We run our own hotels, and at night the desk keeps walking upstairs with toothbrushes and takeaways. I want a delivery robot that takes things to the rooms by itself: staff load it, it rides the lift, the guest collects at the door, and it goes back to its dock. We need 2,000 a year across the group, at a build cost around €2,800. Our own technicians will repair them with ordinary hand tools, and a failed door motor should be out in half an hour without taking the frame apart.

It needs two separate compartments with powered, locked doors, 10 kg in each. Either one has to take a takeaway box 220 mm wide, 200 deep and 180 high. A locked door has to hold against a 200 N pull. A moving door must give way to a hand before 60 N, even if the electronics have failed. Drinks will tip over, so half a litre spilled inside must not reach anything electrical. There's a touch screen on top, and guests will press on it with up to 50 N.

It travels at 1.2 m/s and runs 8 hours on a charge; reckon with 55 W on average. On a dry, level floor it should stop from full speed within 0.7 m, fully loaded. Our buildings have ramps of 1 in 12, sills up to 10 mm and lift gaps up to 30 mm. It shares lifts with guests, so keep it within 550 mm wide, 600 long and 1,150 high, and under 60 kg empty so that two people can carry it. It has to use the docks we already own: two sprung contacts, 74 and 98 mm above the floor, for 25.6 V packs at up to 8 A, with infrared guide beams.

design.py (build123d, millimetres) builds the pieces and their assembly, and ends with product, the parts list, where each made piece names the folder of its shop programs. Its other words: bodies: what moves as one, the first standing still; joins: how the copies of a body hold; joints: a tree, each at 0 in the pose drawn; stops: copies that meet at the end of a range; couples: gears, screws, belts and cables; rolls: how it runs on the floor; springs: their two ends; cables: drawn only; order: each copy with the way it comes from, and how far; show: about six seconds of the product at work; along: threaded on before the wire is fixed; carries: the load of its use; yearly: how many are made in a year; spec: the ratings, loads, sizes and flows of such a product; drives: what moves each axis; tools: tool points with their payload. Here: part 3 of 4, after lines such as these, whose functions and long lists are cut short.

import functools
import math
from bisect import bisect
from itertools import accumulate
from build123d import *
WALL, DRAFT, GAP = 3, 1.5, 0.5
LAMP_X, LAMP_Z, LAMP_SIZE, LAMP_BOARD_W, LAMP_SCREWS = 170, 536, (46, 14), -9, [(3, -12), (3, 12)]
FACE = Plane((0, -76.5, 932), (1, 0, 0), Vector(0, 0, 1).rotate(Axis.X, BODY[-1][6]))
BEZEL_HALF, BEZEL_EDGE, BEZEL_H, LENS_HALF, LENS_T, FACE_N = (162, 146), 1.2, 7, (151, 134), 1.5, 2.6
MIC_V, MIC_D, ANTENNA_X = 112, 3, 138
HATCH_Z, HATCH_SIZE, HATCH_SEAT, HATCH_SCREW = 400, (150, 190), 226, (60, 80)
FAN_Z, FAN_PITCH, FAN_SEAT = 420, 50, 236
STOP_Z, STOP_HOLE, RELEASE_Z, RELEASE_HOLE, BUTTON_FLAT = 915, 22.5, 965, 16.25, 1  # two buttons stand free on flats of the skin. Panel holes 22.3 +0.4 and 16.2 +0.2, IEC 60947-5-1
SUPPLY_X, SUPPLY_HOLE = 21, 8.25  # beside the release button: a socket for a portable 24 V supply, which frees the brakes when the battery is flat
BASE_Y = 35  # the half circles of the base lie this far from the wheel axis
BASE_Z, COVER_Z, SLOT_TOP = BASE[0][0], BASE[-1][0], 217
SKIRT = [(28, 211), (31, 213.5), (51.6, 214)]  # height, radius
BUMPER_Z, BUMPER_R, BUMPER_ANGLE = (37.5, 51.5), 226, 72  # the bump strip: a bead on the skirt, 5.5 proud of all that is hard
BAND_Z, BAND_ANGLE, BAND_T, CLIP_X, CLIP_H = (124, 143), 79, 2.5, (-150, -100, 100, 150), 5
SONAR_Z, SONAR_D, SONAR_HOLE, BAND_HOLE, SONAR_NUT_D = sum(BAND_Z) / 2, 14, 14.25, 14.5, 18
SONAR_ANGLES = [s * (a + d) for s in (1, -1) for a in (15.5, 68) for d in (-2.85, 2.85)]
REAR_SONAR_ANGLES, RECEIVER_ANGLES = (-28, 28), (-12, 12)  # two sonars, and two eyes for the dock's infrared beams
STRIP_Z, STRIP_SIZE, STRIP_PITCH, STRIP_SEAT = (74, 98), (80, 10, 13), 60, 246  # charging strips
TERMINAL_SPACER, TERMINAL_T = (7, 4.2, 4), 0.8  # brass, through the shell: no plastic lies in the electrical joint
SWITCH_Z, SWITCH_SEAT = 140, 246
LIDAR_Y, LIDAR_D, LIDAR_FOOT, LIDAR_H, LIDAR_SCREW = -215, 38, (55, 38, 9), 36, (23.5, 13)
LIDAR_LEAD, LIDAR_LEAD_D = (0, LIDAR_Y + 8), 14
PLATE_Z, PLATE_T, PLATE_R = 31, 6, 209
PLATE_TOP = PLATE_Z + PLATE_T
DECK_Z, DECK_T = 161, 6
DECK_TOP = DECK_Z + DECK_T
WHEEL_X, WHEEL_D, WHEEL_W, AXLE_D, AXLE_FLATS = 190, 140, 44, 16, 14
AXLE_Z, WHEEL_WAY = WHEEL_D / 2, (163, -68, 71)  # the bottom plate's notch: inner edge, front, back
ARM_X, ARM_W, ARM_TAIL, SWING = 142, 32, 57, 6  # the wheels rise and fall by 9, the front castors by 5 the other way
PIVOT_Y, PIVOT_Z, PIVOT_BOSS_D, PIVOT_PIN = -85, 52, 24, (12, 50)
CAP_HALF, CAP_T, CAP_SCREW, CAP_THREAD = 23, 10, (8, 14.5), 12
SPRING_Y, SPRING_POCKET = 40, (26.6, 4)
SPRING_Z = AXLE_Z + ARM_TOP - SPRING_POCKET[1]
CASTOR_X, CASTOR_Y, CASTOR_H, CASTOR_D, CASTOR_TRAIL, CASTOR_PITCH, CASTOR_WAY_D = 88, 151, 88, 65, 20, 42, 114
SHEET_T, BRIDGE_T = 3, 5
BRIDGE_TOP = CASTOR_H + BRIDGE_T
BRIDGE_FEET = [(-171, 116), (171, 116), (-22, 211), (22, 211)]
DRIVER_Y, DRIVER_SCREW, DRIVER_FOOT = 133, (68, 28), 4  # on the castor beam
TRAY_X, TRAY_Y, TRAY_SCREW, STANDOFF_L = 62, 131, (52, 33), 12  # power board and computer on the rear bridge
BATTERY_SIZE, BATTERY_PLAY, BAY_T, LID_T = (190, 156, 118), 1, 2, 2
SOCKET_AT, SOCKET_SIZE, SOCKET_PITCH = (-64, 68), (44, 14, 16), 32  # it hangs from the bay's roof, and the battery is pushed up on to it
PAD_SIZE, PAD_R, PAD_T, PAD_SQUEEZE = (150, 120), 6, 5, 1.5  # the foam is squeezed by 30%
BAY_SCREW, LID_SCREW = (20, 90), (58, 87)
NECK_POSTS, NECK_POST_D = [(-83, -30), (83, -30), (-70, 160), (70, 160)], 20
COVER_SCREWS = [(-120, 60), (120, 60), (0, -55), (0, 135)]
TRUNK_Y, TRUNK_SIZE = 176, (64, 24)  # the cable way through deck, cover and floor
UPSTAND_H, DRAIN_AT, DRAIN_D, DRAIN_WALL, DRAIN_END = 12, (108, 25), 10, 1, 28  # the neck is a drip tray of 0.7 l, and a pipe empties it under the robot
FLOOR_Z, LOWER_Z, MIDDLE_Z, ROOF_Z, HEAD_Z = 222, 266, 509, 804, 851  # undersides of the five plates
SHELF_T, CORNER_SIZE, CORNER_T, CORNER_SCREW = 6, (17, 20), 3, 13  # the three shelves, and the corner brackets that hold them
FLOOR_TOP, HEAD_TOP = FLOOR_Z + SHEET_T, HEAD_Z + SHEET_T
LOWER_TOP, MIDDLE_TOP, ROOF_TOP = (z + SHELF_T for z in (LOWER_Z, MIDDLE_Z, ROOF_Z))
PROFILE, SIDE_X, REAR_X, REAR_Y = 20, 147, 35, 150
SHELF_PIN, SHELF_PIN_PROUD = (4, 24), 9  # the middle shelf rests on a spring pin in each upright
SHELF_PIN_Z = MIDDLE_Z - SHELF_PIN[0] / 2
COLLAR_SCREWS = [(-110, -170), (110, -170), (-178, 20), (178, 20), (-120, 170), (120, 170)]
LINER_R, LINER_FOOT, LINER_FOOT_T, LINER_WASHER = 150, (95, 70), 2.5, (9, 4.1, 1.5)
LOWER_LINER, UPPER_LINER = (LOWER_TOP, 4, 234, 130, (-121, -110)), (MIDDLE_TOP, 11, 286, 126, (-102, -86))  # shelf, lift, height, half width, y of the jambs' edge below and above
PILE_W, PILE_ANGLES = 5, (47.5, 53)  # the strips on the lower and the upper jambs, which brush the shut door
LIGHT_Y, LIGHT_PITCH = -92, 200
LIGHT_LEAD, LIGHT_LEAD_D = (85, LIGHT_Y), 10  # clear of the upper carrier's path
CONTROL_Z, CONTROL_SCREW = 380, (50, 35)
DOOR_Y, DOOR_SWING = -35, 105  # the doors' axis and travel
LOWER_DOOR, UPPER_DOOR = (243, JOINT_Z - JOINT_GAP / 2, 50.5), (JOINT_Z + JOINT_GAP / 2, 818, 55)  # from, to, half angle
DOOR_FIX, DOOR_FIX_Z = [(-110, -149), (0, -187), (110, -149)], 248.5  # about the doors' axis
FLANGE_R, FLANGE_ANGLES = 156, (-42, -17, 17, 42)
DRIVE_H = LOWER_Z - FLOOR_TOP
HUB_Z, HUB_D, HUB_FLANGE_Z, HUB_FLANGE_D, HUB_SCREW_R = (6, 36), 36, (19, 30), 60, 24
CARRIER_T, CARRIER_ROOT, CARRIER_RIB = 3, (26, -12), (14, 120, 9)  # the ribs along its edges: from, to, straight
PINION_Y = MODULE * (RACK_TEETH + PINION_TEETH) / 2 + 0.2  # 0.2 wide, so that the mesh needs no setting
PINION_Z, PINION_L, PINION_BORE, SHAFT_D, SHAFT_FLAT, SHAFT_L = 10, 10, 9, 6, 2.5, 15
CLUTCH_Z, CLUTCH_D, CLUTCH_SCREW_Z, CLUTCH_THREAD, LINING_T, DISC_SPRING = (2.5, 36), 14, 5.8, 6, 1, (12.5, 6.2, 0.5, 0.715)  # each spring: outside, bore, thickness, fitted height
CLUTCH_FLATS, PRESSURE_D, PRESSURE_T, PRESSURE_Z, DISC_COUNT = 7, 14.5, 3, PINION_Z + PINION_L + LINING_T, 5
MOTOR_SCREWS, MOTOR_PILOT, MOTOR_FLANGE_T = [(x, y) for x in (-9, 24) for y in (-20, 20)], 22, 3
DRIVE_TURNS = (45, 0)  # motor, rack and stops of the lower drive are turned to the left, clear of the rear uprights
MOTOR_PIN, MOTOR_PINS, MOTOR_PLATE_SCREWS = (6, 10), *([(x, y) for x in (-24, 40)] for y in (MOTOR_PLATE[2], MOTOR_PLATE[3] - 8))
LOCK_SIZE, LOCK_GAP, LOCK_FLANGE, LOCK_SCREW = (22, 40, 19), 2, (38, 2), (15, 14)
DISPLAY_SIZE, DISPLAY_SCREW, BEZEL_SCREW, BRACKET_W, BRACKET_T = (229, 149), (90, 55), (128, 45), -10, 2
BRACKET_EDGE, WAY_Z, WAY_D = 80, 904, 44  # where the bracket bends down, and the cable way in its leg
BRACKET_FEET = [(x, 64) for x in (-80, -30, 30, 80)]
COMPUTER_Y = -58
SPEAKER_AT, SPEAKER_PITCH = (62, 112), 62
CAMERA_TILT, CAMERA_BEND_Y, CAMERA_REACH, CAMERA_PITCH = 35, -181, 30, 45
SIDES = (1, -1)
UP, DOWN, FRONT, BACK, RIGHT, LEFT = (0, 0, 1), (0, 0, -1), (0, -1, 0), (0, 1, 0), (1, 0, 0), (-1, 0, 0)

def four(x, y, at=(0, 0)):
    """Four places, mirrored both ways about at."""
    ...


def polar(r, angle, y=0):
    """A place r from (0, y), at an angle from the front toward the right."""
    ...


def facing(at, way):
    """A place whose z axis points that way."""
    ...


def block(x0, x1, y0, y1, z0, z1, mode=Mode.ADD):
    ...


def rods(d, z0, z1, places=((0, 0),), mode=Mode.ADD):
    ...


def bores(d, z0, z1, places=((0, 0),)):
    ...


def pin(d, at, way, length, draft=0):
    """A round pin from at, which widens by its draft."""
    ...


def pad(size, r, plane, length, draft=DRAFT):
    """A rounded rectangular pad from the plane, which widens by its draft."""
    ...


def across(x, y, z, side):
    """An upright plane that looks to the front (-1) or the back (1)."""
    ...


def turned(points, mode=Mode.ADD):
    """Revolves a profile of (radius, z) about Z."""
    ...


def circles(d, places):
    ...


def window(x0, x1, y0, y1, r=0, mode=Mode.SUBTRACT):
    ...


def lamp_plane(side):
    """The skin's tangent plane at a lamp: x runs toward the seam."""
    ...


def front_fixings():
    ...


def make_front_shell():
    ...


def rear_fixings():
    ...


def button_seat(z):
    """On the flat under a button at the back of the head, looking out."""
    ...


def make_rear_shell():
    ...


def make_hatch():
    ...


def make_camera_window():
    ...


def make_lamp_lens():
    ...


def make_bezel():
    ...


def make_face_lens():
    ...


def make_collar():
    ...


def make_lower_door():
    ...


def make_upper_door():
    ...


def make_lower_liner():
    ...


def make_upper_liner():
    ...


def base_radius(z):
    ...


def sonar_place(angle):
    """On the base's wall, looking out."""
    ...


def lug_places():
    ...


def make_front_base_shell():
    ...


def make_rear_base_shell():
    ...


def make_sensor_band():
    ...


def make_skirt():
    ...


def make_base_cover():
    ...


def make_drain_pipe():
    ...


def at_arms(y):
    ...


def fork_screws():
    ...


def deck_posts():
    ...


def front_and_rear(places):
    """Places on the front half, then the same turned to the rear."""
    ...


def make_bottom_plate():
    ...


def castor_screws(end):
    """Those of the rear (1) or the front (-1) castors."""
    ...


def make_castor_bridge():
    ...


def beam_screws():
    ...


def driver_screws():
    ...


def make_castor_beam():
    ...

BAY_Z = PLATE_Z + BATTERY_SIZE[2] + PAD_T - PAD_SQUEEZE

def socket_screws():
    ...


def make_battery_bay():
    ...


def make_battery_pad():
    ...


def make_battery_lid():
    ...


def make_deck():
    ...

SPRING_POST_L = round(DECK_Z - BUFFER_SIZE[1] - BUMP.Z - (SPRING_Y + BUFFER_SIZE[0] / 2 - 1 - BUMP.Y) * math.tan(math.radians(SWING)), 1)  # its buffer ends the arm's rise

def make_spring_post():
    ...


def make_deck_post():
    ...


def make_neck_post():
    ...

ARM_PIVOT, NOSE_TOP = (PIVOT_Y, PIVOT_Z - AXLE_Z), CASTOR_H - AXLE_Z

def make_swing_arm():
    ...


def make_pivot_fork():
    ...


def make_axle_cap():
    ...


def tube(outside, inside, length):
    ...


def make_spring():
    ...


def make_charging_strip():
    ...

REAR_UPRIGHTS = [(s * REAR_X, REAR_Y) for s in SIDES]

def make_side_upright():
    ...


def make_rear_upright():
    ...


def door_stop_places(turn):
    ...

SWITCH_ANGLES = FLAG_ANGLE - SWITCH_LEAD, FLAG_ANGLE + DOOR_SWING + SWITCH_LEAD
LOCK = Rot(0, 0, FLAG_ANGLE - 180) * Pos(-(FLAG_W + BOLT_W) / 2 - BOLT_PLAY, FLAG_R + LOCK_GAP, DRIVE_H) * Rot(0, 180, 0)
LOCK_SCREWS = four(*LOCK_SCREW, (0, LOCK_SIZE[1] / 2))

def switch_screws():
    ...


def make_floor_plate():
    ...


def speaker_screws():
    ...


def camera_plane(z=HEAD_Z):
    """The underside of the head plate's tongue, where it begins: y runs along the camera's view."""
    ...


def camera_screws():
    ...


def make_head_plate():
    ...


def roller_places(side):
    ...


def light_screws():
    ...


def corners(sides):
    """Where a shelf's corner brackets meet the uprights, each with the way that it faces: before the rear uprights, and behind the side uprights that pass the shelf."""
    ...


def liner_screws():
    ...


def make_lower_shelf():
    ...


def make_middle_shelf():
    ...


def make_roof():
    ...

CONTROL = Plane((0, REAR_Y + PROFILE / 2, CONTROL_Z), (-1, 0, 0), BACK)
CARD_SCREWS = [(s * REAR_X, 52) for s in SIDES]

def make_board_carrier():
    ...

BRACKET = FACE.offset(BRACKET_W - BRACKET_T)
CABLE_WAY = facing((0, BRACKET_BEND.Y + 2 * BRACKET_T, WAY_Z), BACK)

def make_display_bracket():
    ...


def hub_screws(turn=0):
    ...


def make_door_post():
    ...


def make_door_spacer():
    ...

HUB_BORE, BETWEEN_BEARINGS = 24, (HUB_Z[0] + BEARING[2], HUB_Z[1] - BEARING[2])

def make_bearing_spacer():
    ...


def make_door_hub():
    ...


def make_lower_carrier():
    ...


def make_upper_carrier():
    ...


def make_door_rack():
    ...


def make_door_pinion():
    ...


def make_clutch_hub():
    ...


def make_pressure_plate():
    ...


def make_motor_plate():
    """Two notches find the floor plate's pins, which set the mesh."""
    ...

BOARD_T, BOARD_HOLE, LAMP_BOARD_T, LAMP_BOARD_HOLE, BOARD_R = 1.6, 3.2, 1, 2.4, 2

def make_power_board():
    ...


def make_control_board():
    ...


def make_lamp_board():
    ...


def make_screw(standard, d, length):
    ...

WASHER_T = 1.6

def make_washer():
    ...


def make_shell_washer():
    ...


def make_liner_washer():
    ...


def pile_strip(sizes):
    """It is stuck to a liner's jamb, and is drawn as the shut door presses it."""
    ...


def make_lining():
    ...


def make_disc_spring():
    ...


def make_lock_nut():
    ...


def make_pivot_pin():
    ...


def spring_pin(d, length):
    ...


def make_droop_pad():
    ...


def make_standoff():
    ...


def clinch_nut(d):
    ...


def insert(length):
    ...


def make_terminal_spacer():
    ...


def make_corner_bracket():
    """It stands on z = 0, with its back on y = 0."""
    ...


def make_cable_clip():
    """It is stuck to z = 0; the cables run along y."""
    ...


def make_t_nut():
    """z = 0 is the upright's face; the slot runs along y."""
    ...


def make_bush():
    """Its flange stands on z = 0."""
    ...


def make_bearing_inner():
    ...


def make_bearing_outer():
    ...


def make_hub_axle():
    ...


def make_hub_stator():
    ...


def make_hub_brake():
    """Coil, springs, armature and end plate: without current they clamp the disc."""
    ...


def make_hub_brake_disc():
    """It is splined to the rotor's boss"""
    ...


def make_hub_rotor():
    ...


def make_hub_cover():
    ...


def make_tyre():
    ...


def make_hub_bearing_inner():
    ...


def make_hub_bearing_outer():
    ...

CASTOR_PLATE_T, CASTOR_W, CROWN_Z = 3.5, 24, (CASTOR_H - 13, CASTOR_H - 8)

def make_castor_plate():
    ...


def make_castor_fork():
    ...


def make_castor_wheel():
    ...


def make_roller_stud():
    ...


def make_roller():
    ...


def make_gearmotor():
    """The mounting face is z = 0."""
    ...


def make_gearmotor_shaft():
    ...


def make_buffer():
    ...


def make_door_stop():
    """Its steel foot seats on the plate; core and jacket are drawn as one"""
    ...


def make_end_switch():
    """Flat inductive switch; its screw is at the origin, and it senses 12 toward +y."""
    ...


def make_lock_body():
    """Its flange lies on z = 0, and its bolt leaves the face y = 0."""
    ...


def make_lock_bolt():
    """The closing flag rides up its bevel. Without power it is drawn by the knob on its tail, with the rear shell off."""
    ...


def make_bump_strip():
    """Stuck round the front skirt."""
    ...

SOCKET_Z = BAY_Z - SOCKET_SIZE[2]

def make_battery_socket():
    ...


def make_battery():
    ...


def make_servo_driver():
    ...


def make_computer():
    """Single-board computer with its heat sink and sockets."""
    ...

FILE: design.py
def make_lidar():
    foot = LIDAR_FOOT[2]
    with BuildPart() as p:
        with BuildSketch():
            RectangleRounded(*LIDAR_FOOT[:2], 3)
            circles(3.4, four(*LIDAR_SCREW))
        extrude(amount=foot)
        turned([(0, foot), (LIDAR_D / 2, foot), (LIDAR_D / 2, 20), (LIDAR_D / 2 - 0.6, 21), (LIDAR_D / 2 - 0.6, LIDAR_H - 2), (LIDAR_D / 2 - 2, LIDAR_H), (0, LIDAR_H)])
    return p.part


def make_sonar():
    with BuildPart() as p:
        turned([(0, -15), (SONAR_D / 2, -15), (SONAR_D / 2, 0.05), (8.2, 0.05), (7.8, 1.2), (5.5, 1.2), (5.5, -3), (2.5, -3), (1.5, -0.5), (0, -0.5)])
    return p.part


def make_dock_receiver():
    with BuildPart() as p:
        turned([(0, -15), (SONAR_D / 2, -15), (SONAR_D / 2, 0.05), (8.2, 0.05), (7.8, 1.2), (4, 2), (0, 2.2)])
    return p.part


def make_depth_camera():
    """It hangs under z = 0 and looks along +y."""
    with BuildPart() as p:
        block(-33, 33, CAMERA_REACH - 16, CAMERA_REACH + 1, -12, 0)
        bores(3, -5, 0, camera_screws())
        add([pin(7, (x, CAMERA_REACH + 0.5, -6), BACK, 1) for x in (-25, -6, 25)], mode=Mode.SUBTRACT)
    return p.part


def make_display():
    with BuildPart() as p:
        with BuildSketch(Plane.XY.offset(-3)):
            RectangleRounded(*DISPLAY_SIZE, 2)
        extrude(amount=3 + BEZEL_H - LENS_T)
        block(-50, 50, -25, 35, -9, -3)
        rods(8, BRACKET_W, -3, four(*DISPLAY_SCREW))
        bores(3, BRACKET_W, -4, four(*DISPLAY_SCREW))
    return p.part


def make_microphone():
    with BuildPart() as p:
        block(-30, 30, -7, 7, -4, 0)
    return p.part


def make_antenna():
    with BuildPart() as p:
        block(-7, 7, -30, 30, -1, 0)
    return p.part


def make_speaker():
    with BuildPart() as p:
        block(-35, 35, -6, 6, 0, 3)
        block(-26, 26, -14, 14, 0, 30)
        add(pad((42, 20), 9, across(0, 12, 15, 1), 3), mode=Mode.SUBTRACT)
        bores(3.4, 0, 3, [(s * SPEAKER_PITCH / 2, 0) for s in SIDES])
    return p.part


def make_light():
    half = LIGHT_PITCH / 2
    with BuildPart() as p:
        block(-half - 5, half + 5, -6, 6, 0, 2)
        block(6 - half, half - 6, -6, 6, 2, 6)
        bores(3.4, 0, 2, [(s * half, 0) for s in SIDES])
    return p.part


FAN_T = 10


def make_fan():
    with BuildPart() as p:
        with BuildSketch():
            RectangleRounded(60, 60, 4)
            Circle(28.5, mode=Mode.SUBTRACT)
            Circle(13)
            with PolarLocations(20, 7):
                Rectangle(19, 5, rotation=25)
            circles(4.3, four(FAN_PITCH / 2, FAN_PITCH / 2))
        extrude(amount=FAN_T)
    return p.part


def make_stop_button():
    with BuildPart() as p:
        turned([(0, -45), (10.5, -45), (10.5, -16), (11, -16), (11, 0), (14.5, 0), (14.5, 4), (8, 5), (8, 12), (20, 14), (20, 19), (13, 23), (0, 24)])
    return p.part


def make_release_button():
    with BuildPart() as p:
        turned([(0, -26), (7, -26), (7, -14), (8, -14), (8, 0), (10, 0), (9.5, 2), (6.5, 2), (6.5, 1.5), (0, 1.5)])
    return p.part


def make_supply_socket():
    """Drawn with its rubber cap on."""
    with BuildPart() as p:
        turned([(0, -20), (3.5, -20), (3.5, -12), (4, -12), (4, 0), (6.5, 0), (6, 2.5), (0, 3)])
    return p.part


def make_power_switch():
    with BuildPart() as p:
        turned([(0, -22), (9, -22), (9, -14), (10, -14), (10, 0), (11.5, 0), (11.5, 2), (8, 2), (7, 4.5), (0, 5)])
    return p.part


def panel_nut(d):
    with BuildPart() as p:
        with BuildSketch():
            RegularPolygon(d / 2 + 2, 6, major_radius=False)
            Circle(d / 2, mode=Mode.SUBTRACT)
        extrude(amount=4)
    return p.part


def make_sonar_nut():
    return tube(SONAR_NUT_D, SONAR_D, 4)


def grommet(length, width, t):
    """It is squeezed into a round or oblong hole in a sheet of thickness t; its flange lies on z = 0. The lip that springs out behind the sheet is left off"""
    with BuildPart() as p:
        for more, depth, way, mode in ((0.03 * width, t, DOWN, Mode.ADD), (3, 1, UP, Mode.ADD), (-2, t, DOWN, Mode.SUBTRACT), (-2, 1, UP, Mode.SUBTRACT)):
            with BuildSketch():
                SlotOverall(length + more, width + more) if length > width else Circle((width + more) / 2)
            extrude(amount=depth, dir=way, mode=mode)
    return p.part


def make_ring_terminal():
    with BuildPart() as p:
        with BuildSketch():
            Circle(4)
            window(-16, 0, -2.5, 2.5, 0, Mode.ADD)
            Circle(2.15, mode=Mode.SUBTRACT)
        extrude(amount=TERMINAL_T)
        block(-16, -8, -2.5, 2.5, TERMINAL_T, 4.5)
    return p.part


# ================================================================ where the copies stand; of a pair, the right or lower one comes first
def standing(places, z, way=UP):
    return [facing((x, y, z), way) for x, y in places]


def within(frames, places):
    return [frame * at for frame in frames for at in places]


HALF_TURN, TURNED_OVER = Rot(0, 0, 180), Rot(0, 180, 0)
ENDS = [Location(), HALF_TURN]
AXLES, FORKS = [Pos(x, y, AXLE_Z) for x, y in at_arms(0)], [Pos(x, y, PLATE_TOP) for x, y in at_arms(PIVOT_Y)]
SPRING_POSTS = standing(at_arms(SPRING_Y), DECK_Z, DOWN)
WHEELS = within(ENDS, [Pos(WHEEL_X, 0, AXLE_Z) * Rot(0, 90, 0)])
CASTOR_PLACES = front_and_rear([(s * CASTOR_X, CASTOR_Y) for s in SIDES])
CASTORS = [Pos(x, y) for x, y in CASTOR_PLACES]
DRIVES = [Pos(0, DOOR_Y, FLOOR_TOP), Pos(0, DOOR_Y, HEAD_Z) * TURNED_OVER]
RACKS = [at * Rot(0, 0, turn) for at, turn in zip(DRIVES, DRIVE_TURNS)]
PINIONS = within(RACKS, [Pos(0, PINION_Y)])
MOTORS = [PINIONS[0], PINIONS[1] * Pos(0, 0, -SHEET_T)]  # under the motor plate, and on the head plate
PRESSURE_PLATES = within(PINIONS, [Pos(0, 0, PRESSURE_Z)])
DISC_STACK = [Pos(0, 0, PRESSURE_T + (k + k % 2) * DISC_SPRING[3]) * Rot(180 * (k % 2), 0, 0) for k in range(DISC_COUNT)]
LOCKS = within(DRIVES, [LOCK])
END_SWITCHES = within(DRIVES, [Pos(*at, DRIVE_H) * Rot(0, 0, a) * TURNED_OVER for at, a in zip(switch_screws(), SWITCH_ANGLES)])
ROLLERS = standing(roller_places(1), MIDDLE_Z, DOWN) + standing(roller_places(-1), MIDDLE_TOP)
LINER_WASHERS = [at for z in (LOWER_TOP, MIDDLE_TOP) for at in standing(liner_screws(), z + LINER_FOOT_T)]
PILE_STRIPS = [[Pos(0, DOOR_Y, z) * Rot(0, 0, s * angle) for s in SIDES] for z, angle in zip((LOWER_TOP, MIDDLE_TOP), PILE_ANGLES)]
LIGHTS = [Pos(0, LIGHT_Y, z) * TURNED_OVER for z in (MIDDLE_Z, ROOF_Z)]
LAMPS = [lamp_plane(s).location for s in SIDES]
LAMP_BOARDS = within(LAMPS, [Pos(LAMP_SCREWS[0][0], 0, LAMP_BOARD_W - LAMP_BOARD_T)])

SONARS = [sonar_place(a) for a in SONAR_ANGLES] + [HALF_TURN * sonar_place(a) for a in REAR_SONAR_ANGLES]
RECEIVERS = [HALF_TURN * sonar_place(a) for a in RECEIVER_ANGLES]
SONAR_NUTS = [at * Pos(0, 0, -4 - wall - SONAR_NUT_D ** 2 / 8 / (base_radius(SONAR_Z) - wall)) for at, wall in zip(SONARS + RECEIVERS, [BAND_T + WALL] * 8 + [WALL] * 4)]
POWER_BOARD = Pos(-TRAY_X, TRAY_Y, CASTOR_H + STANDOFF_L)
COMPUTERS = [Pos(TRAY_X, TRAY_Y, CASTOR_H + STANDOFF_L), Pos(0, COMPUTER_Y, HEAD_Z + STANDOFF_L)]
CONTROL_BOARD = CONTROL.location * Pos(0, 0, STANDOFF_L)
TERMINALS = [across(0, STRIP_SEAT - TERMINAL_SPACER[2], z, -1).location * HALF_TURN for z in STRIP_Z]
STOP_BUTTON, RELEASE_BUTTON, POWER_SWITCH = button_seat(STOP_Z), button_seat(RELEASE_Z), facing((0, SWITCH_SEAT, SWITCH_Z), BACK)
SUPPLY_SOCKET = RELEASE_BUTTON * Pos(SUPPLY_X, 0)
CORNERS = [Pos(x, y, z) * Rot(0, 0, 90 - 90 * way) for z, sides in ((LOWER_TOP, [-1]), (MIDDLE_TOP, SIDES), (ROOF_TOP, [1])) for x, y, way in corners(sides)]
T_NUTS = within(CORNERS, [across(0, 0, CORNER_SCREW, 1).location]) + [CONTROL.location * Pos(at) for at in CARD_SCREWS]
SHELF_PINS = [facing((x, y + way * SHELF_PIN_PROUD, SHELF_PIN_Z), (0, -way, 0)) for x, y, way in corners(SIDES)]
FRONT_TABS = [facing((x, y + SHEET_T, z), BACK) for x, y, z in front_fixings()]
HATCH_INSERTS = [facing((x, HATCH_SEAT, z), BACK) for x, z in four(*HATCH_SCREW, (0, HATCH_Z))]
DOOR_NUTS = [facing((x, DOOR_Y + y + CARRIER_T, DOOR_FIX_Z), BACK) for x, y in DOOR_FIX]
DOOR_INSERTS = standing([polar(FLANGE_R, a, DOOR_Y) for a in FLANGE_ANGLES], UPPER_DOOR[1])
PLATE_NUTS = [facing((x, y - SHEET_T, z), FRONT) for x, y, z in rear_fixings()] + standing(BRACKET_FEET, HEAD_Z, DOWN)
# Cable clips: under the deck, beside the end switches, on and under the middle shelf, behind the rear uprights
DECK_CLIPS = within(ENDS, [Pos(121, 0, DECK_Z) * TURNED_OVER])
DRIVE_CLIPS = within(DRIVES, [Pos(x, y, DRIVE_H) * TURNED_OVER for x, y in ((-110, 25), (-54, 104), (-15, 163), (16, 155))])
SHELF_CLIPS = within([Pos(0, DOOR_Y, MIDDLE_TOP), Pos(0, DOOR_Y, MIDDLE_Z) * TURNED_OVER], [Rot(0, 0, a) * Pos(170, 0) for a in (12, 60)]) + [Pos(115, -20, MIDDLE_TOP)]
UPRIGHT_CLIPS = [across(x, y + PROFILE / 2, z, 1).location for x, y in REAR_UPRIGHTS for z in (740, 600)]
STANDOFFS = within([POWER_BOARD, *COMPUTERS], standing(four(*TRAY_SCREW), -STANDOFF_L)) + within([CONTROL.location], standing(four(*CONTROL_SCREW), 0))

# Screws: standard, diameter, length, places. Those that go into metal have a nylon locking patch (DIN 267-28), which their names leave out
SCREWS = {
    "Castor screw": ("ISO7380", 5, 8, standing(castor_screws(1) + castor_screws(-1), CASTOR_H - CASTOR_PLATE_T, DOWN)),
    "Bridge screw": ("ISO7380", 5, 10, standing(BRIDGE_FEET, PLATE_TOP + BRIDGE_T)),
    "Beam screw": ("ISO7380", 6, 16, standing(beam_screws(), BRIDGE_TOP)),
    "Fork screw": ("ISO10642", 5, 16, standing(fork_screws(), PLATE_Z, DOWN)),
    "Post screw": ("ISO7380", 6, 16, standing(deck_posts(), PLATE_Z, DOWN)),
    "Cap screw": ("ISO4762", 6, 20, within(AXLES, standing(four(*CAP_SCREW), AXLE_FLATS / 2 + CAP_T))),
    "Bay screw": ("ISO7380", 5, 8, standing(four(*BAY_SCREW), PLATE_TOP + BAY_T)),
    "Socket screw": ("ISO7380", 3, 8, standing(socket_screws(), BAY_Z + BAY_T)),
    "Lid screw": ("ISO7380", 5, 8, standing(four(*LID_SCREW), PLATE_Z - LID_T, DOWN)),
    "Driver screw": ("ISO7380", 4, 8, standing(driver_screws(), BRIDGE_TOP + DRIVER_FOOT)),
    "Board screw": ("ISO7380", 3, 6, within(STANDOFFS, [Pos(0, 0, STANDOFF_L + BOARD_T)])),
    "Deck screw": ("ISO7380", 6, 16, standing(at_arms(SPRING_Y) + deck_posts(), DECK_TOP)),
    "Neck screw": ("ISO7380", 8, 20, standing(NECK_POSTS, DECK_Z, DOWN) + standing(NECK_POSTS, FLOOR_TOP)),
    "Cover screw": ("ISO7380", 3, 16, standing(COVER_SCREWS, COVER_Z)),
    "Lidar screw": ("ISO4762", 3, 25, standing(four(*LIDAR_SCREW, (0, LIDAR_Y)), COVER_Z + LIDAR_FOOT[2])),
    "Collar screw": ("ISO7380", 3, 8, standing(COLLAR_SCREWS, SLOT_TOP, DOWN)),
    "Upright screw": ("ISO7380", 5, 16, standing([(-SIDE_X, DOOR_Y), *REAR_UPRIGHTS], FLOOR_Z, DOWN) + standing([(SIDE_X, DOOR_Y)], LOWER_Z, DOWN)
                      + standing([(-SIDE_X, DOOR_Y)], ROOF_TOP) + standing([(SIDE_X, DOOR_Y), *REAR_UPRIGHTS], HEAD_TOP)),
    "Corner screw": ("ISO7380", 5, 8, within(CORNERS, [Pos(0, CORNER_SCREW, CORNER_T)])),
    "Shelf screw": ("ISO7380", 5, 8, within(T_NUTS, [Pos(0, 0, CORNER_T)])),
    "Pivot screw": ("ISO7380", 6, 16, within(DRIVES, [facing((0, 0, -SHEET_T - WASHER_T), DOWN), Pos(0, 0, DRIVE_H + SHELF_T)])),
    "Motor screw": ("ISO7380", 3, 6, within(MOTORS, standing(MOTOR_SCREWS, -MOTOR_FLANGE_T, DOWN))),
    "Motor plate screw": ("ISO7380", 4, 6, within(PINIONS[:1], standing(MOTOR_PLATE_SCREWS, SHEET_T))),
    "Lock screw": ("ISO7380", 3, 8, within(LOCKS, standing(LOCK_SCREWS, LOCK_FLANGE[1]))),
    "Pinion screw": ("ISO4026", 3, 4, within(PINIONS, [facing((0, SHAFT_FLAT + 4, CLUTCH_SCREW_Z), BACK)])),  # in the clutch hub; it bears on the shaft's flat
    "Hub screw": ("ISO7380", 4, 8, within(DRIVES, standing(hub_screws(), HUB_FLANGE_Z[0] - WALL, DOWN) + standing(hub_screws(), HUB_FLANGE_Z[1] + CARRIER_T))),
    "Switch screw": ("ISO7380", 3, 10, within(END_SWITCHES, [Pos(0, 0, 5)])),
    "Liner screw": ("ISO7380", 4, 10, within(LINER_WASHERS, [Pos(0, 0, LINER_WASHER[2])])),
    "Light screw": ("ISO7380", 3, 6, standing(light_screws(), MIDDLE_Z - 2, DOWN) + standing(light_screws(), ROOF_Z - 2, DOWN)),
    "Lower door screw": ("ISO7380", 3, 8, [facing((x, DOOR_Y + y - WALL, DOOR_FIX_Z), FRONT) for x, y in DOOR_FIX]),
    "Upper door screw": ("ISO7380", 3, 8, within(DOOR_INSERTS, [Pos(0, 0, CARRIER_T)])),
    "Camera screw": ("ISO7380", 3, 6, within([camera_plane().location], standing(camera_screws(), SHEET_T))),
    "Speaker screw": ("ISO7380", 3, 6, standing(speaker_screws(), HEAD_TOP + 3)),
    "Display screw": ("ISO7380", 3, 6, within([BRACKET.location], standing(four(*DISPLAY_SCREW), 0, DOWN))),
    "Bezel screw": ("TAPPING", 3.5, 13, within([BRACKET.location], standing(four(*BEZEL_SCREW), 0, DOWN))),
    "Bracket screw": ("ISO7380", 4, 8, standing(BRACKET_FEET, HEAD_TOP + BRACKET_T)),
    "Lamp screw": ("TAPPING", 2.2, 6.5, within(LAMPS, standing(LAMP_SCREWS, LAMP_BOARD_W - LAMP_BOARD_T, DOWN))),
    "Front shell screw": ("TAPPING", 4.2, 16, FRONT_TABS[:2] + within(FRONT_TABS[2:], [Pos(0, 0, WASHER_T)])),
    "Rear shell screw": ("ISO7380", 4, 8, [facing((x, y + WALL, z), BACK) for x, y, z in rear_fixings()]),
    "Hatch screw": ("ISO7380", 3, 8, within(HATCH_INSERTS, [Pos(0, 0, WALL)])),
    "Fan screw": ("TAPPING", 3.5, 19, [facing((x, FAN_SEAT - FAN_T, z), FRONT) for x, z in four(FAN_PITCH / 2, FAN_PITCH / 2, (0, FAN_Z))]),
    "Strip screw": ("ISO7380", 4, 8, [facing((s * STRIP_PITCH / 2, STRIP_SEAT - WALL, z), FRONT) for z in STRIP_Z for s in SIDES]),
    "Terminal screw": ("ISO7380", 4, 10, within(TERMINALS, [Pos(0, 0, TERMINAL_T)])),
    "Skirt screw": ("TAPPING", 4.2, 19, standing(front_and_rear(lug_places()), SKIRT[0][0], DOWN)),
}


def copies(shape, places):
    return [at * shape for at in places]


def screws(name):
    *size, places = SCREWS[name]
    return copies(make_screw(*size), places)


if __name__ == "__main__":
    assembly = Compound(children=[
        Pos(0, 0, PLATE_Z) * make_bottom_plate(),  # Bottom plate-1
        Pos(0, 0, CASTOR_H) * make_castor_bridge(),  # Castor bridge-1
        Pos(0, 0, CASTOR_H) * make_castor_beam(),  # Castor beam-1
        *copies(make_castor_plate(), CASTORS),  # Castor plate
        *copies(make_castor_fork(), CASTORS),  # Castor fork
        *copies(make_castor_wheel(), within(CASTORS, [Pos(0, CASTOR_TRAIL, CASTOR_D / 2) * Rot(0, 90, 0)])),  # Castor wheel
        *copies(make_deck_post(), standing(deck_posts(), PLATE_TOP)),  # Deck post
        *copies(make_washer(), within(DRIVES, [facing((0, 0, -SHEET_T), DOWN)])),  # Washer
        *copies(make_pivot_fork(), FORKS),  # Pivot fork
        *copies(make_pivot_pin(), [facing((x - PIVOT_PIN[1] / 2, y, PIVOT_Z), RIGHT) for x, y in at_arms(PIVOT_Y)]),  # Pivot pin
        *copies(make_swing_arm(), AXLES),  # Swing arm
        *copies(make_bush(), within(AXLES, [facing((s * ARM_W / 2, *ARM_PIVOT), (s, 0, 0)) for s in SIDES])),  # Bush
        *copies(make_axle_cap(), within(AXLES, [Pos(0, 0, AXLE_FLATS / 2)])),  # Axle cap
        *copies(make_droop_pad(), standing(at_arms(SPRING_Y), PLATE_TOP, DOWN)),  # Droop pad
        *copies(make_spring(), standing(at_arms(SPRING_Y), SPRING_Z)),  # Spring
        *copies(make_spring_post(), SPRING_POSTS),  # Spring post
        *copies(make_hub_axle(), WHEELS),  # Hub axle
        *copies(make_hub_stator(), WHEELS),  # Hub stator
        *copies(make_hub_brake(), WHEELS),  # Hub brake
        *copies(make_hub_brake_disc(), WHEELS),  # Hub brake disc
        *copies(make_hub_rotor(), WHEELS),  # Hub rotor
        *copies(make_hub_cover(), WHEELS),  # Hub cover
        *copies(make_tyre(), WHEELS),  # Tyre
        *copies(make_hub_bearing_inner(), within(WHEELS, [Pos(0, 0, z) for z in (-21, 11)])),  # Hub bearing inner
        *copies(make_hub_bearing_outer(), within(WHEELS, [Pos(0, 0, z) for z in (-21, 11)])),  # Hub bearing outer
        Pos(0, 0, BAY_Z) * make_battery_bay(),  # Battery bay-1
        Pos(0, 0, BAY_Z - PAD_T) * make_battery_pad(),  # Battery pad-1
        Pos(*SOCKET_AT, SOCKET_Z) * make_battery_socket(),  # Battery socket-1
        Pos(0, 0, PLATE_Z) * make_battery(),  # Battery-1
        Pos(0, 0, PLATE_Z - LID_T) * make_battery_lid(),  # Battery lid-1
        Pos(0, -BASE_Y) * Rot(0, 0, -90 - BUMPER_ANGLE) * make_bump_strip(),  # Bump strip-1
        Pos(0, -DRIVER_Y, BRIDGE_TOP) * make_servo_driver(),  # Servo driver-1
        POWER_BOARD * make_power_board(),  # Power board-1
        *copies(make_computer(), COMPUTERS),  # Computer
        *copies(make_standoff(), STANDOFFS),  # Standoff
        Pos(0, 0, DECK_Z) * make_deck(),  # Deck-1
        *copies(make_neck_post(), standing(NECK_POSTS, DECK_TOP)),  # Neck post
        Location() * make_base_cover(),  # Base cover-1
        Pos(*DRAIN_AT, DRAIN_END) * make_drain_pipe(),  # Drain pipe-1
        Pos(0, LIDAR_Y, COVER_Z) * make_lidar(),  # Lidar-1
        Location() * make_front_base_shell(),  # Front base shell-1
        HALF_TURN * make_rear_base_shell(),  # Rear base shell-1
        Location() * make_sensor_band(),  # Sensor band-1
        *copies(make_sonar(), SONARS),  # Sonar
        *copies(make_dock_receiver(), RECEIVERS),  # Dock receiver
        *copies(make_sonar_nut(), SONAR_NUTS),  # Sonar nut
        Pos(0, TRUNK_Y, DECK_TOP) * grommet(*TRUNK_SIZE, DECK_T),  # Deck grommet-1
        Pos(0, TRUNK_Y, FLOOR_TOP) * grommet(*TRUNK_SIZE, SHEET_T),  # Floor grommet-1
        Pos(*LIDAR_LEAD, DECK_TOP) * grommet(LIDAR_LEAD_D, LIDAR_LEAD_D, DECK_T),  # Lidar grommet-1
        *copies(grommet(LIGHT_LEAD_D, LIGHT_LEAD_D, SHELF_T), [Pos(*LIGHT_LEAD, z) for z in (MIDDLE_TOP, ROOF_TOP)]),  # Light grommet
        CABLE_WAY * grommet(WAY_D, WAY_D, BRACKET_T),  # Head grommet-1
        *copies(make_skirt(), ENDS),  # Skirt
        *copies(make_charging_strip(), [Pos(0, STRIP_SEAT, z) for z in STRIP_Z]),  # Charging strip
        *copies(make_terminal_spacer(), within(TERMINALS, [TURNED_OVER])),  # Terminal spacer
        *copies(make_ring_terminal(), TERMINALS),  # Ring terminal
        POWER_SWITCH * make_power_switch(),  # Power switch-1
        POWER_SWITCH * Pos(0, 0, -WALL - 4) * panel_nut(20),  # Switch nut-1
        Location() * make_collar(),  # Collar-1
        Pos(0, 0, FLOOR_Z) * make_floor_plate(),  # Floor plate-1
        *copies(make_side_upright(), [Pos(-SIDE_X, DOOR_Y, FLOOR_TOP), Pos(SIDE_X, DOOR_Y, LOWER_TOP)]),  # Side upright
        *copies(make_rear_upright(), [Pos(x, y, FLOOR_TOP) for x, y in REAR_UPRIGHTS]),  # Rear upright
        *copies(make_t_nut(), T_NUTS),  # T-nut
        *copies(spring_pin(*SHELF_PIN), SHELF_PINS),  # Shelf pin
        *copies(make_corner_bracket(), CORNERS),  # Corner bracket
        *copies(clinch_nut(4), PLATE_NUTS),  # Plate nut
        *copies(make_cable_clip(), DECK_CLIPS + DRIVE_CLIPS + SHELF_CLIPS + UPRIGHT_CLIPS),  # Cable clip
        Pos(0, 0, LOWER_Z) * make_lower_shelf(),  # Lower shelf-1
        Pos(0, 0, MIDDLE_Z) * make_middle_shelf(),  # Middle shelf-1
        Pos(0, 0, ROOF_Z) * make_roof(),  # Roof-1
        Pos(0, 0, HEAD_Z) * make_head_plate(),  # Head plate-1
        Pos(0, DOOR_Y, LOWER_TOP) * make_lower_liner(),  # Lower liner-1
        Pos(0, DOOR_Y, MIDDLE_TOP) * make_upper_liner(),  # Upper liner-1
        *copies(make_liner_washer(), LINER_WASHERS),  # Liner washer
        *copies(pile_strip(LOWER_LINER), PILE_STRIPS[0]),  # Lower pile strip
        *copies(pile_strip(UPPER_LINER), PILE_STRIPS[1]),  # Upper pile strip
        *copies(make_light(), LIGHTS),  # Light
        *copies(make_door_post(), DRIVES),  # Door post
        *copies(make_door_spacer(), within(DRIVES, [Pos(0, 0, HUB_Z[1])])),  # Door spacer
        *copies(make_bearing_spacer(), within(DRIVES, [Pos(0, 0, BETWEEN_BEARINGS[0])])),  # Bearing spacer
        *copies(make_bearing_inner(), within(DRIVES, [Pos(0, 0, z) for z in (HUB_Z[0], BETWEEN_BEARINGS[1])])),  # Bearing inner
        *copies(make_bearing_outer(), within(DRIVES, [Pos(0, 0, z) for z in (HUB_Z[0], BETWEEN_BEARINGS[1])])),  # Bearing outer
        *copies(make_door_hub(), DRIVES),  # Door hub
        *copies(make_door_rack(), RACKS),  # Door rack
        *copies(make_door_pinion(), within(PINIONS, [Pos(0, 0, PINION_Z)])),  # Door pinion
        *copies(make_clutch_hub(), PINIONS),  # Clutch hub
        *copies(make_lining(), within(PINIONS, [Pos(0, 0, z) for z in (PINION_Z - LINING_T, PINION_Z + PINION_L)])),  # Lining
        *copies(make_pressure_plate(), PRESSURE_PLATES),  # Pressure plate
        *copies(make_disc_spring(), within(PRESSURE_PLATES, DISC_STACK)),  # Disc spring
        *copies(make_lock_nut(), within(PRESSURE_PLATES, [Pos(0, 0, PRESSURE_T + DISC_COUNT * DISC_SPRING[3])])),  # Clutch nut
        PINIONS[0] * make_motor_plate(),  # Motor plate-1
        *copies(spring_pin(*MOTOR_PIN), within(PINIONS[:1], standing(MOTOR_PINS, -SHEET_T - 1))),  # Motor pin
        *copies(make_gearmotor(), MOTORS),  # Gearmotor
        *copies(make_gearmotor_shaft(), MOTORS),  # Gearmotor shaft
        *copies(make_door_stop(), within(RACKS, standing(door_stop_places(0), 0))),  # Door stop
        *copies(make_buffer(), within(SPRING_POSTS, [Pos(0, 0, SPRING_POST_L)])),  # Buffer
        *copies(make_end_switch(), END_SWITCHES),  # End switch
        *copies(make_lock_body(), LOCKS),  # Lock body
        *copies(make_lock_bolt(), LOCKS),  # Lock bolt
        *copies(make_roller_stud(), ROLLERS),  # Roller stud
        *copies(make_roller(), ROLLERS),  # Roller
        DRIVES[0] * Pos(0, 0, HUB_FLANGE_Z[1]) * make_lower_carrier(),  # Lower carrier-1
        DRIVES[1] * Pos(0, 0, HUB_FLANGE_Z[1]) * make_upper_carrier(),  # Upper carrier-1
        Pos(0, DOOR_Y) * make_lower_door(),  # Lower door-1
        Pos(0, DOOR_Y) * make_upper_door(),  # Upper door-1
        *copies(clinch_nut(3), DOOR_NUTS),  # Door nut
        *copies(insert(4), DOOR_INSERTS),  # Door insert
        CONTROL.location * make_board_carrier(),  # Board carrier-1
        CONTROL_BOARD * make_control_board(),  # Control board-1
        camera_plane().location * make_depth_camera(),  # Depth camera-1
        Pos(*SPEAKER_AT, HEAD_TOP) * make_speaker(),  # Speaker-1
        BRACKET.location * make_display_bracket(),  # Display bracket-1
        FACE.location * make_display(),  # Display-1
        FACE.location * make_bezel(),  # Bezel-1
        FACE.location * Pos(0, 0, BEZEL_H - LENS_T) * make_face_lens(),  # Face lens-1
        FACE.location * Pos(0, MIC_V, BEZEL_H - LENS_T - 2.5) * make_microphone(),  # Microphone-1
        *copies(make_antenna(), [FACE.location * Pos(s * ANTENNA_X, 0, BEZEL_H - LENS_T - 2.5) for s in SIDES]),  # Antenna
        Location() * make_front_shell(),  # Front shell-1
        *copies(make_shell_washer(), FRONT_TABS[2:]),  # Shell washer
        Location() * make_camera_window(),  # Camera window-1
        *copies(make_lamp_lens(), LAMPS),  # Lamp lens
        *copies(make_lamp_board(), LAMP_BOARDS),  # Lamp board
        Location() * make_rear_shell(),  # Rear shell-1
        STOP_BUTTON * make_stop_button(),  # Stop button-1
        STOP_BUTTON * Pos(0, 0, -WALL - 4) * panel_nut(22),  # Stop nut-1
        RELEASE_BUTTON * make_release_button(),  # Release button-1
        RELEASE_BUTTON * Pos(0, 0, -WALL - 4) * panel_nut(16),  # Release nut-1
        SUPPLY_SOCKET * make_supply_socket(),  # Supply socket-1
        SUPPLY_SOCKET * Pos(0, 0, -WALL - 4) * panel_nut(8),  # Supply nut-1
        *copies(insert(6), HATCH_INSERTS),  # Hatch insert
        Location() * make_hatch(),  # Hatch-1
        across(0, FAN_SEAT, FAN_Z, -1).location * make_fan(),  # Fan-1
        *screws("Castor screw"),  # Castor screw
        *screws("Bridge screw"),  # Bridge screw
        *screws("Beam screw"),  # Beam screw
        *screws("Fork screw"),  # Fork screw
        *screws("Post screw"),  # Post screw
        *screws("Cap screw"),  # Cap screw
        *screws("Bay screw"),  # Bay screw
        *screws("Socket screw"),  # Socket screw
        *screws("Lid screw"),  # Lid screw
        *screws("Driver screw"),  # Driver screw
        *screws("Board screw"),  # Board screw
        *screws("Deck screw"),  # Deck screw
        *screws("Neck screw"),  # Neck screw
        *screws("Cover screw"),  # Cover screw
        *screws("Lidar screw"),  # Lidar screw
        *screws("Collar screw"),  # Collar screw
        *screws("Upright screw"),  # Upright screw
        *screws("Corner screw"),  # Corner screw
        *screws("Shelf screw"),  # Shelf screw
        *screws("Pivot screw"),  # Pivot screw
        *screws("Motor screw"),  # Motor screw
        *screws("Motor plate screw"),  # Motor plate screw
        *screws("Lock screw"),  # Lock screw
        *screws("Pinion screw"),  # Pinion screw
        *screws("Hub screw"),  # Hub screw
        *screws("Switch screw"),  # Switch screw
        *screws("Liner screw"),  # Liner screw
        *screws("Light screw"),  # Light screw
        *screws("Lower door screw"),  # Lower door screw
        *screws("Upper door screw"),  # Upper door screw
        *screws("Camera screw"),  # Camera screw
        *screws("Speaker screw"),  # Speaker screw
        *screws("Display screw"),  # Display screw
        *screws("Bezel screw"),  # Bezel screw
        *screws("Bracket screw"),  # Bracket screw
        *screws("Lamp screw"),  # Lamp screw
        *screws("Front shell screw"),  # Front shell screw
        *screws("Rear shell screw"),  # Rear shell screw
        *screws("Hatch screw"),  # Hatch screw
        *screws("Fan screw"),  # Fan screw
        *screws("Strip screw"),  # Strip screw
        *screws("Terminal screw"),  # Terminal screw
        *screws("Skirt screw"),  # Skirt screw
    ])


# ================================================================ the product
def named(name, *numbers):
    return [f"{name}-{k}" for k in numbers or (1,)]


def span(name, first, last):
    return named(name, *range(first, last + 1))


def made(material, finish, folder, **more):
    return {"folder": folder, "material": material, "finish": finish, **more}


def bought(name, finish, grams, material="steel", **more):
    return {"bought": name, "finish": finish, "material": material, "grams": grams, **more}


def thread(d, pitch, z0, z1, places=((0, 0),), male=False):
    return [{"male": male, "d": d, "pitch": pitch, "from": [x, y, z0], "to": [x, y, z1]} for x, y in places]


def put(what, way=UP, travel=60):
    return {"put": what, "from": [round(v, 4) for v in way], "travel": travel}


def first(name, number=1):
    return {"put": named(name, number)}


def group(name, steps, way=UP, travel=60):
    return [{"group": name, "steps": steps}, put([f"@{name}"], way, travel)]


def normal(place):
    return tuple(round(v, 4) + 0.0 for v in Plane(place).z_dir)


def screwed(name, start=1, end=None, room=2):
    """The steps that drive these screws, one for each direction."""
    _, _, length, places = SCREWS[name]
    ways = {}
    for k in range(start, (end or len(places)) + 1):
        ways.setdefault(normal(places[k - 1]), []).append(f"{name}-{k}")
    return [put(what, way, length + room) for way, what in ways.items()]


def hub_motor(k):
    """The fixed and the turning copies of a hub motor."""
    return ([*named("Hub axle", k), *named("Hub stator", k), *named("Hub brake", k), *named("Hub bearing inner", 2 * k - 1, 2 * k)],
            [*named("Hub rotor", k), *named("Hub cover", k), *named("Hub brake disc", k), *named("Tyre", k), *named("Hub bearing outer", 2 * k - 1, 2 * k)])


def castor(k):
    return [f"Castor {part}-{k}" for part in ("plate", "fork", "wheel")]


def bearing(k):
    return named("Bearing inner", k) + named("Bearing outer", k)


def castor_steps(k):
    """The two castors under the rear bridge (1) or the front beam (2)."""
    return [put(castor(2 * k - 1), DOWN), put(castor(2 * k), DOWN), *screwed("Castor screw", 8 * k - 7, 8 * k, CASTOR_H)]


def wheel_steps(k):
    """The bushes are burnished to size in the arm, before it goes into its fork."""
    arm = group(f"arm {k}", [first("Swing arm", k), put(named("Bush", 2 * k - 1), RIGHT, 20), put(named("Bush", 2 * k), LEFT, 20)], DOWN, 50)
    return group(f"wheel unit {k}", [first("Pivot fork", k), *arm, put(named("Pivot pin", k), RIGHT, 55),
                                     put(sum(hub_motor(k), [])), put(named("Axle cap", k), UP, 30), *screwed("Cap screw", 4 * k - 3, 4 * k)], UP, 170)


def clutch(k):
    """What sits on a clutch hub, from its collar outward."""
    return [f"Lining-{2 * k - 1}", f"Door pinion-{k}", f"Lining-{2 * k}", f"Pressure plate-{k}", *span("Disc spring", DISC_COUNT * (k - 1) + 1, DISC_COUNT * k), f"Clutch nut-{k}"]


def door_drive_steps(k, inward):
    """Post, motor and stops on the floor or head plate. The clutch is built and set on its motor beforehand."""
    outward = tuple(-v for v in inward)
    motor = [{"put": named("Gearmotor", k) + named("Gearmotor shaft", k)}, put(named("Clutch hub", k), inward, 20), *screwed("Pinion screw", k, k), *[put([part], inward, 30) for part in clutch(k)]]
    if k == 1:
        fitting = [put(span("Motor pin", 1, 2), UP, 10), *group("door motor 1", [*motor, put(named("Motor plate"), UP, 45), *screwed("Motor screw", 1, 4)], UP, 45), *screwed("Motor plate screw")]
    else:
        fitting = [*group("door motor 2", motor, outward, 45), *screwed("Motor screw", 5, 8)]
    return [put(named("Door post", k), inward, 10), put(named("Washer", k), outward, 10), *screwed("Pivot screw", 2 * k - 1, 2 * k - 1), *fitting, put(named("Door stop", 2 * k - 1, 2 * k), inward, 10)]


def door_hub_steps(k, carrier, inward):
    """carrier: the steps that lay it on the hub."""
    outward = tuple(-v for v in inward)
    return [*group(f"door hub {k}", [first("Door hub", k), put(bearing(2 * k - 1), outward, 12), put(named("Bearing spacer", k), inward, 25), put(bearing(2 * k), inward, 12),
                                     put(named("Door rack", k), outward, 20), *carrier, *screwed("Hub screw", 8 * k - 7, 8 * k)], inward, 50), put(named("Door spacer", k), inward, 10)]


def lock_steps(k, way):
    """Lock, end switches and their cable clips on the lower shelf or the roof."""
    return [put(named("Lock body", k) + named("Lock bolt", k), way, 10), *screwed("Lock screw", 4 * k - 3, 4 * k),
            put(named("End switch", 2 * k - 1, 2 * k), way, 10), *screwed("Switch screw", 2 * k - 1, 2 * k), clips(way, *range(4 * k - 1, 4 * k + 3))]


def liner_steps(k, door, travel):
    return [*group(f"liner {k}", [first(f"{door} liner"), put(span(f"{door} pile strip", 1, 2), FRONT, 20)], UP, travel),
            put(span("Liner washer", 4 * k - 3, 4 * k), UP, 15), *screwed("Liner screw", 4 * k - 3, 4 * k)]

def sonar_steps(start, end):
    """Sonars, and after them the dock receivers, each with its nut."""
    names, places = span("Sonar", 1, len(SONARS)) + span("Dock receiver", 1, len(RECEIVERS)), SONARS + RECEIVERS
    return [step for k in range(start, end + 1) for out in [Vector(normal(places[k - 1]))] for step in (put([names[k - 1]], out, 20), put(named("Sonar nut", k), -out, 12))]


def button_steps(name, seat, kind="button"):
    out = Vector(normal(seat))
    return [put(named(f"{name} {kind}"), out, 50), put(named(f"{name} nut"), -out, 45)]


def corner_steps(start, end):
    return [put(span("Corner bracket", start, end), UP, 10), *screwed("Corner screw", start, end)]


def clips(way, *numbers):
    return put(named("Cable clip", *numbers), way, 10)


def t_nuts(start, end):
    """They are slid down to their height, where their spring balls hold them."""
    return put(span("T-nut", start, end), UP, 600)


ORDER = [
    first("Bottom plate"), *group("bay", [first("Battery bay"), put(named("Battery pad") + named("Battery socket"), DOWN, 120), *screwed("Socket screw")], UP, 130), *screwed("Bay screw"),
    put(span("Droop pad", 1, 2), UP, 10), *wheel_steps(1), *wheel_steps(2), *screwed("Fork screw"), put(span("Spring", 1, 2), UP, 20),
    *group("bridge", [first("Castor bridge"), put(span("Standoff", 1, 8), DOWN, 15), *castor_steps(1)], UP, 140), *screwed("Bridge screw"),
    *group("beam", [first("Castor beam"), *castor_steps(2)], UP, 140), *screwed("Beam screw"),
    put(named("Servo driver"), UP, 90), *screwed("Driver screw"), put(named("Power board") + named("Computer"), UP, 80), *screwed("Board screw", 1, 8),
    put(span("Deck post", 1, 8), UP, 130), *screwed("Post screw"),
    *group("deck", [first("Deck"), put(span("Neck post", 1, 4) + named("Deck grommet") + named("Lidar grommet"), UP, 10), *screwed("Neck screw", 1, 4), clips(DOWN, 1, 2),
                    put(span("Spring post", 1, 2), DOWN, 10), *screwed("Deck screw", 1, 2), put(named("Buffer", 1, 2), DOWN, 10)], UP, 80),
    *screwed("Deck screw", 3),  # the arms hang on their pads meanwhile, and the springs lift the deck with 35 N; they go in at their fitted length
    *group("cover", [first("Base cover"), put(named("Drain pipe"), DOWN, 10)], UP, 150), *screwed("Cover screw", room=UPSTAND_H + 2), put(named("Lidar"), UP, 45), *screwed("Lidar screw"),
    *group("floor", [first("Floor plate"), put(span("Plate nut", 1, 2), FRONT, 5), put(named("Floor grommet"), UP, 10), *door_drive_steps(1, UP), put(named("Side upright") + named("Rear upright", 1, 2), UP, 50), *screwed("Upright screw", 1, 3),
                     put(named("Collar"), DOWN, 35), *screwed("Collar screw")], UP, 40), *screwed("Neck screw", 5, 8),
    *door_hub_steps(1, group("lower carrier", [first("Lower carrier"), put(span("Door nut", 1, 3), BACK, 5)], UP, 20), UP),
    t_nuts(1, 3), *group("lower shelf", [first("Lower shelf"), put(named("Side upright", 2), UP, 25), *screwed("Upright screw", 4, 4), *corner_steps(1, 3), *lock_steps(1, DOWN)], UP, 600),
    *screwed("Pivot screw", 2, 2), *screwed("Shelf screw", 1, 3), *liner_steps(1, "Lower", 600),
    t_nuts(11, 12), put(span("Shelf pin", 1, 4), BACK, 32), t_nuts(4, 7),
    *group("middle shelf", [first("Middle shelf"), put(named("Light grommet", 1), UP, 10), *[put(named("Roller stud", k + 1) + named("Roller", k + 1), normal(at), 8) for k, at in enumerate(ROLLERS)],
                            put(named("Light", 1), DOWN, 10), *screwed("Light screw", 1, 2), *corner_steps(4, 7), clips(UP, 11, 12, 15), clips(DOWN, 13, 14)], UP, 360),
    *screwed("Shelf screw", 4, 7), *liner_steps(2, "Upper", 350), t_nuts(8, 10),
    *group("roof", [first("Roof"), put(named("Light grommet", 2), UP, 10), *lock_steps(2, UP),
                    put(named("Light", 2), DOWN, 10), *screwed("Light screw", 3, 4), *corner_steps(8, 10)], UP, 60),
    *screwed("Upright screw", 5, 5), *screwed("Shelf screw", 8, 10), clips(BACK, 16, 17, 18, 19),
    *group("head plate", [first("Head plate"), put(span("Standoff", 9, 12) + span("Plate nut", 5, 8), DOWN, 15), put(span("Plate nut", 3, 4), FRONT, 5),
                          put(named("Depth camera"), tuple(-camera_plane().z_dir), 20), *screwed("Camera screw"),
                          *door_drive_steps(2, DOWN), *door_hub_steps(2, [put(named("Upper carrier"), DOWN, 20)], DOWN)], UP, 60),
    *screwed("Upright screw", 6, 8), {"put": named("Pivot screw", 4), "path": [[0, 0, -40], [0, -250, 0]]},
    put(named("Lower door"), FRONT, 120), *screwed("Lower door screw"),
    *group("upper door", [first("Upper door"), put(span("Door insert", 1, 4), UP, 8)], FRONT, 130), *screwed("Upper door screw"),
    put(named("Computer", 2) + named("Speaker"), UP, 40), *screwed("Board screw", 9, 12), *screwed("Speaker screw"),
    *group("board carrier", [first("Board carrier"), put(span("Standoff", 13, 16), FRONT, 15)], BACK, 100), *screwed("Shelf screw", 11, 12),
    put(named("Control board"), BACK, 90), *screwed("Board screw", 13, 16),
    *group("front shell", [first("Front shell"), put(named("Camera window"), FRONT, 20),
                           *[step for k, at in enumerate(LAMPS, 1) for step in (put(named("Lamp lens", k), [-v for v in normal(at)], 15),
                             put(named("Lamp board", k), [-v for v in normal(at)], 15), *screwed("Lamp screw", 2 * k - 1, 2 * k))]], FRONT, 220),
    put(span("Shell washer", 1, 2), BACK, 10), *screwed("Front shell screw"),
    *group("face", [first("Display bracket"), put(named("Head grommet"), BACK, 10),
                    *group("bezel", [first("Bezel"), put(named("Microphone") + named("Antenna", 1, 2), tuple(-FACE.z_dir), 20)], tuple(FACE.z_dir), 25), *screwed("Bezel screw"),
                    *group("screen", [first("Display"), put(named("Face lens"), tuple(FACE.z_dir), 10)], tuple(FACE.z_dir), 25), *screwed("Display screw")], UP, 110), *screwed("Bracket screw"),
    *group("rear shell", [first("Rear shell"), put(span("Hatch insert", 1, 4), BACK, 10), *button_steps("Stop", STOP_BUTTON), *button_steps("Release", RELEASE_BUTTON), *button_steps("Supply", SUPPLY_SOCKET, "socket")], BACK, 320), *screwed("Rear shell screw"),
    *group("hatch", [first("Hatch"), put(named("Fan"), FRONT, 20), *screwed("Fan screw")], BACK, 45), *screwed("Hatch screw"),
    *group("front of base", [first("Front base shell"), put(named("Sensor band"), FRONT, 40), *sonar_steps(1, 8)], FRONT, 260),
    *group("front skirt", [first("Skirt"), put(named("Bump strip"), FRONT, 160)], DOWN, 60), *screwed("Skirt screw", 1, 4),
    *group("rear of base", [first("Rear base shell"), put(named("Charging strip", 1, 2), BACK, 15), *screwed("Strip screw"),
                            put(named("Terminal spacer", 1, 2), FRONT, 10), put(named("Ring terminal", 1, 2), FRONT, 15), *screwed("Terminal screw"),
                            put(named("Power switch"), BACK, 35), put(named("Switch nut"), FRONT, 25), *sonar_steps(9, 12)], BACK, 260),
    put(named("Skirt", 2), DOWN, 60), *screwed("Skirt screw", 5, 8),
    put(named("Battery"), DOWN, 150), put(named("Battery lid"), DOWN, 40), *screwed("Lid screw"),
]

WHITE, BLACK, ALUMINIUM = "white paint", "black paint", "aluminium"
HUB_MOTOR = "hub servo motor 5.5 inch 24 V 150 W with Hall sensors, 1024 line encoder and spring-applied brake 3.2 N m"
CASTOR, ROLLER = "swivel castor 65 mm polyurethane 400 N", "ball bearing guide roller 20 x 6 with M5 stud"
LATCH = "solenoid latch 24 V 7 W, locked without current, bevelled bolt 8 x 8, stroke 7, holds 1000 N"
GEARMOTOR = "DC motor 24 V 5 W, geared 50:1 by a worm to 100 rpm, with flange and encoder"
PIECES = {
    **{name: made("ABS", WHITE, name.lower().replace(" ", "_")) for name in (
        "Front shell", "Rear shell", "Hatch", "Collar", "Lower door", "Upper door", "Front base shell", "Rear base shell", "Base cover")},
    "Lower liner": made("ABS", "light grey plastic", "lower_liner"),
    "Upper liner": made("ABS", "light grey plastic", "upper_liner"),
    "Bezel": made("PC-ABS", "#6e6c66 paint", "bezel"),
    "Face lens": made("PC", "#10151c plastic", "face_lens"),  # smoked, so that the display shows through
    "Camera window": made("PC", "#0c0c14 plastic", "camera_window"),  # clear to infrared
    "Lamp lens": made("PC", "#9cc4ff plastic", "lamp_lens"),
    "Sensor band": made("PC", "black plastic", "sensor_band"),
    "Skirt": made("ABS", "black plastic", "skirt"),
    "Bottom plate": made("mild steel S235", BLACK, "bottom_plate"),
    **{name: made(steel, "zinc steel", name.lower().replace(" ", "_")) for steel, names in (
        ("steel DC01", ["Battery bay", "Battery lid"]), ("mild steel S235", ["Castor bridge", "Castor beam"]), ("structural steel S355", ["Axle cap", "Floor plate", "Motor plate", "Lower carrier", "Upper carrier"])) for name in names},
    **{name: made("aluminium 5052-H32", ALUMINIUM, name.lower().replace(" ", "_")) for name in ("Deck", "Head plate", "Board carrier", "Display bracket")},
    **{name: made("aluminium 6061-T6", ALUMINIUM, name.lower().replace(" ", "_")) for name in (
        "Lower shelf", "Middle shelf", "Roof", "Swing arm", "Pivot fork", "Spring post", "Deck post", "Neck post", "Door hub", "Door spacer", "Bearing spacer")},
    "Side upright": made("aluminium 6063-T6", ALUMINIUM, "side_upright"),
    "Rear upright": made("aluminium 6063-T6", ALUMINIUM, "rear_upright"),
    "Clutch hub": made("stainless steel 303", "stainless steel", "clutch_hub"),
    "Pressure plate": made("stainless steel 304", "stainless steel", "pressure_plate"),
    "Door post": made("stainless steel 303", "stainless steel", "door_post"),
    "Spring": made("spring steel", "blackened steel", "spring"),
    "Drain pipe": made("PVC", "grey plastic", "drain_pipe"),
    "Battery pad": made("foam", "dark grey foam", "battery_pad"),
    "Door rack": made("acetal (POM)", "#ece8dc plastic", "door_rack"),
    "Door pinion": made("brass C360", "brass", "door_pinion"),
    "Charging strip": made("brass C360", "nickel", "charging_strip"),
    **{name: made("FR4", "green plastic", name.lower().replace(" ", "_")) for name in ("Power board", "Control board", "Lamp board")},
    "Hub axle": bought(HUB_MOTOR, "steel", 380),
    "Hub stator": bought(HUB_MOTOR, "copper", 950),
    "Hub brake": bought(HUB_MOTOR, "blackened steel", 380),
    "Hub brake disc": bought(HUB_MOTOR, "#4a3f35 plastic", 10, "bakelite"),
    "Hub rotor": bought(HUB_MOTOR, "dark grey paint", 850, "aluminium"),
    "Hub cover": bought(HUB_MOTOR, ALUMINIUM, 110, "aluminium"),
    "Tyre": bought(HUB_MOTOR, "black rubber", 280, "rubber"),
    "Hub bearing inner": bought(HUB_MOTOR, "steel", 12),
    "Hub bearing outer": bought(HUB_MOTOR, "steel", 27),
    "Castor plate": bought(CASTOR, "zinc steel", 115),
    "Castor fork": bought(CASTOR, "zinc steel", 110),
    "Castor wheel": bought(CASTOR, "dark grey plastic", 85, "polyurethane"),
    "Roller stud": bought(ROLLER, "steel", 4, threads=thread(5, 0.8, 0, -SHELF_T, male=True)),
    "Roller": bought(ROLLER, "#ece8dc plastic", 4, "acetal"),
    "Gearmotor": bought(GEARMOTOR, "zinc", 165),
    "Gearmotor shaft": bought(GEARMOTOR, "steel", 15),
    "Lock body": bought(LATCH, "zinc steel", 85),
    "Lock bolt": bought(LATCH, "steel", 15),
    "Bearing inner": {"bought": "BEARING 6902"},
    "Bearing outer": {"bought": "BEARING 6902"},
    "Bush": bought("flanged wrapped steel plain bush with PTFE lining, 12 x 14 x 15, ISO 3547", "tin", 5),
    "Lining": bought("friction washer 14 x 9.1 x 1, resin bonded", "#4a3f35 plastic", 0.2, "bakelite"),
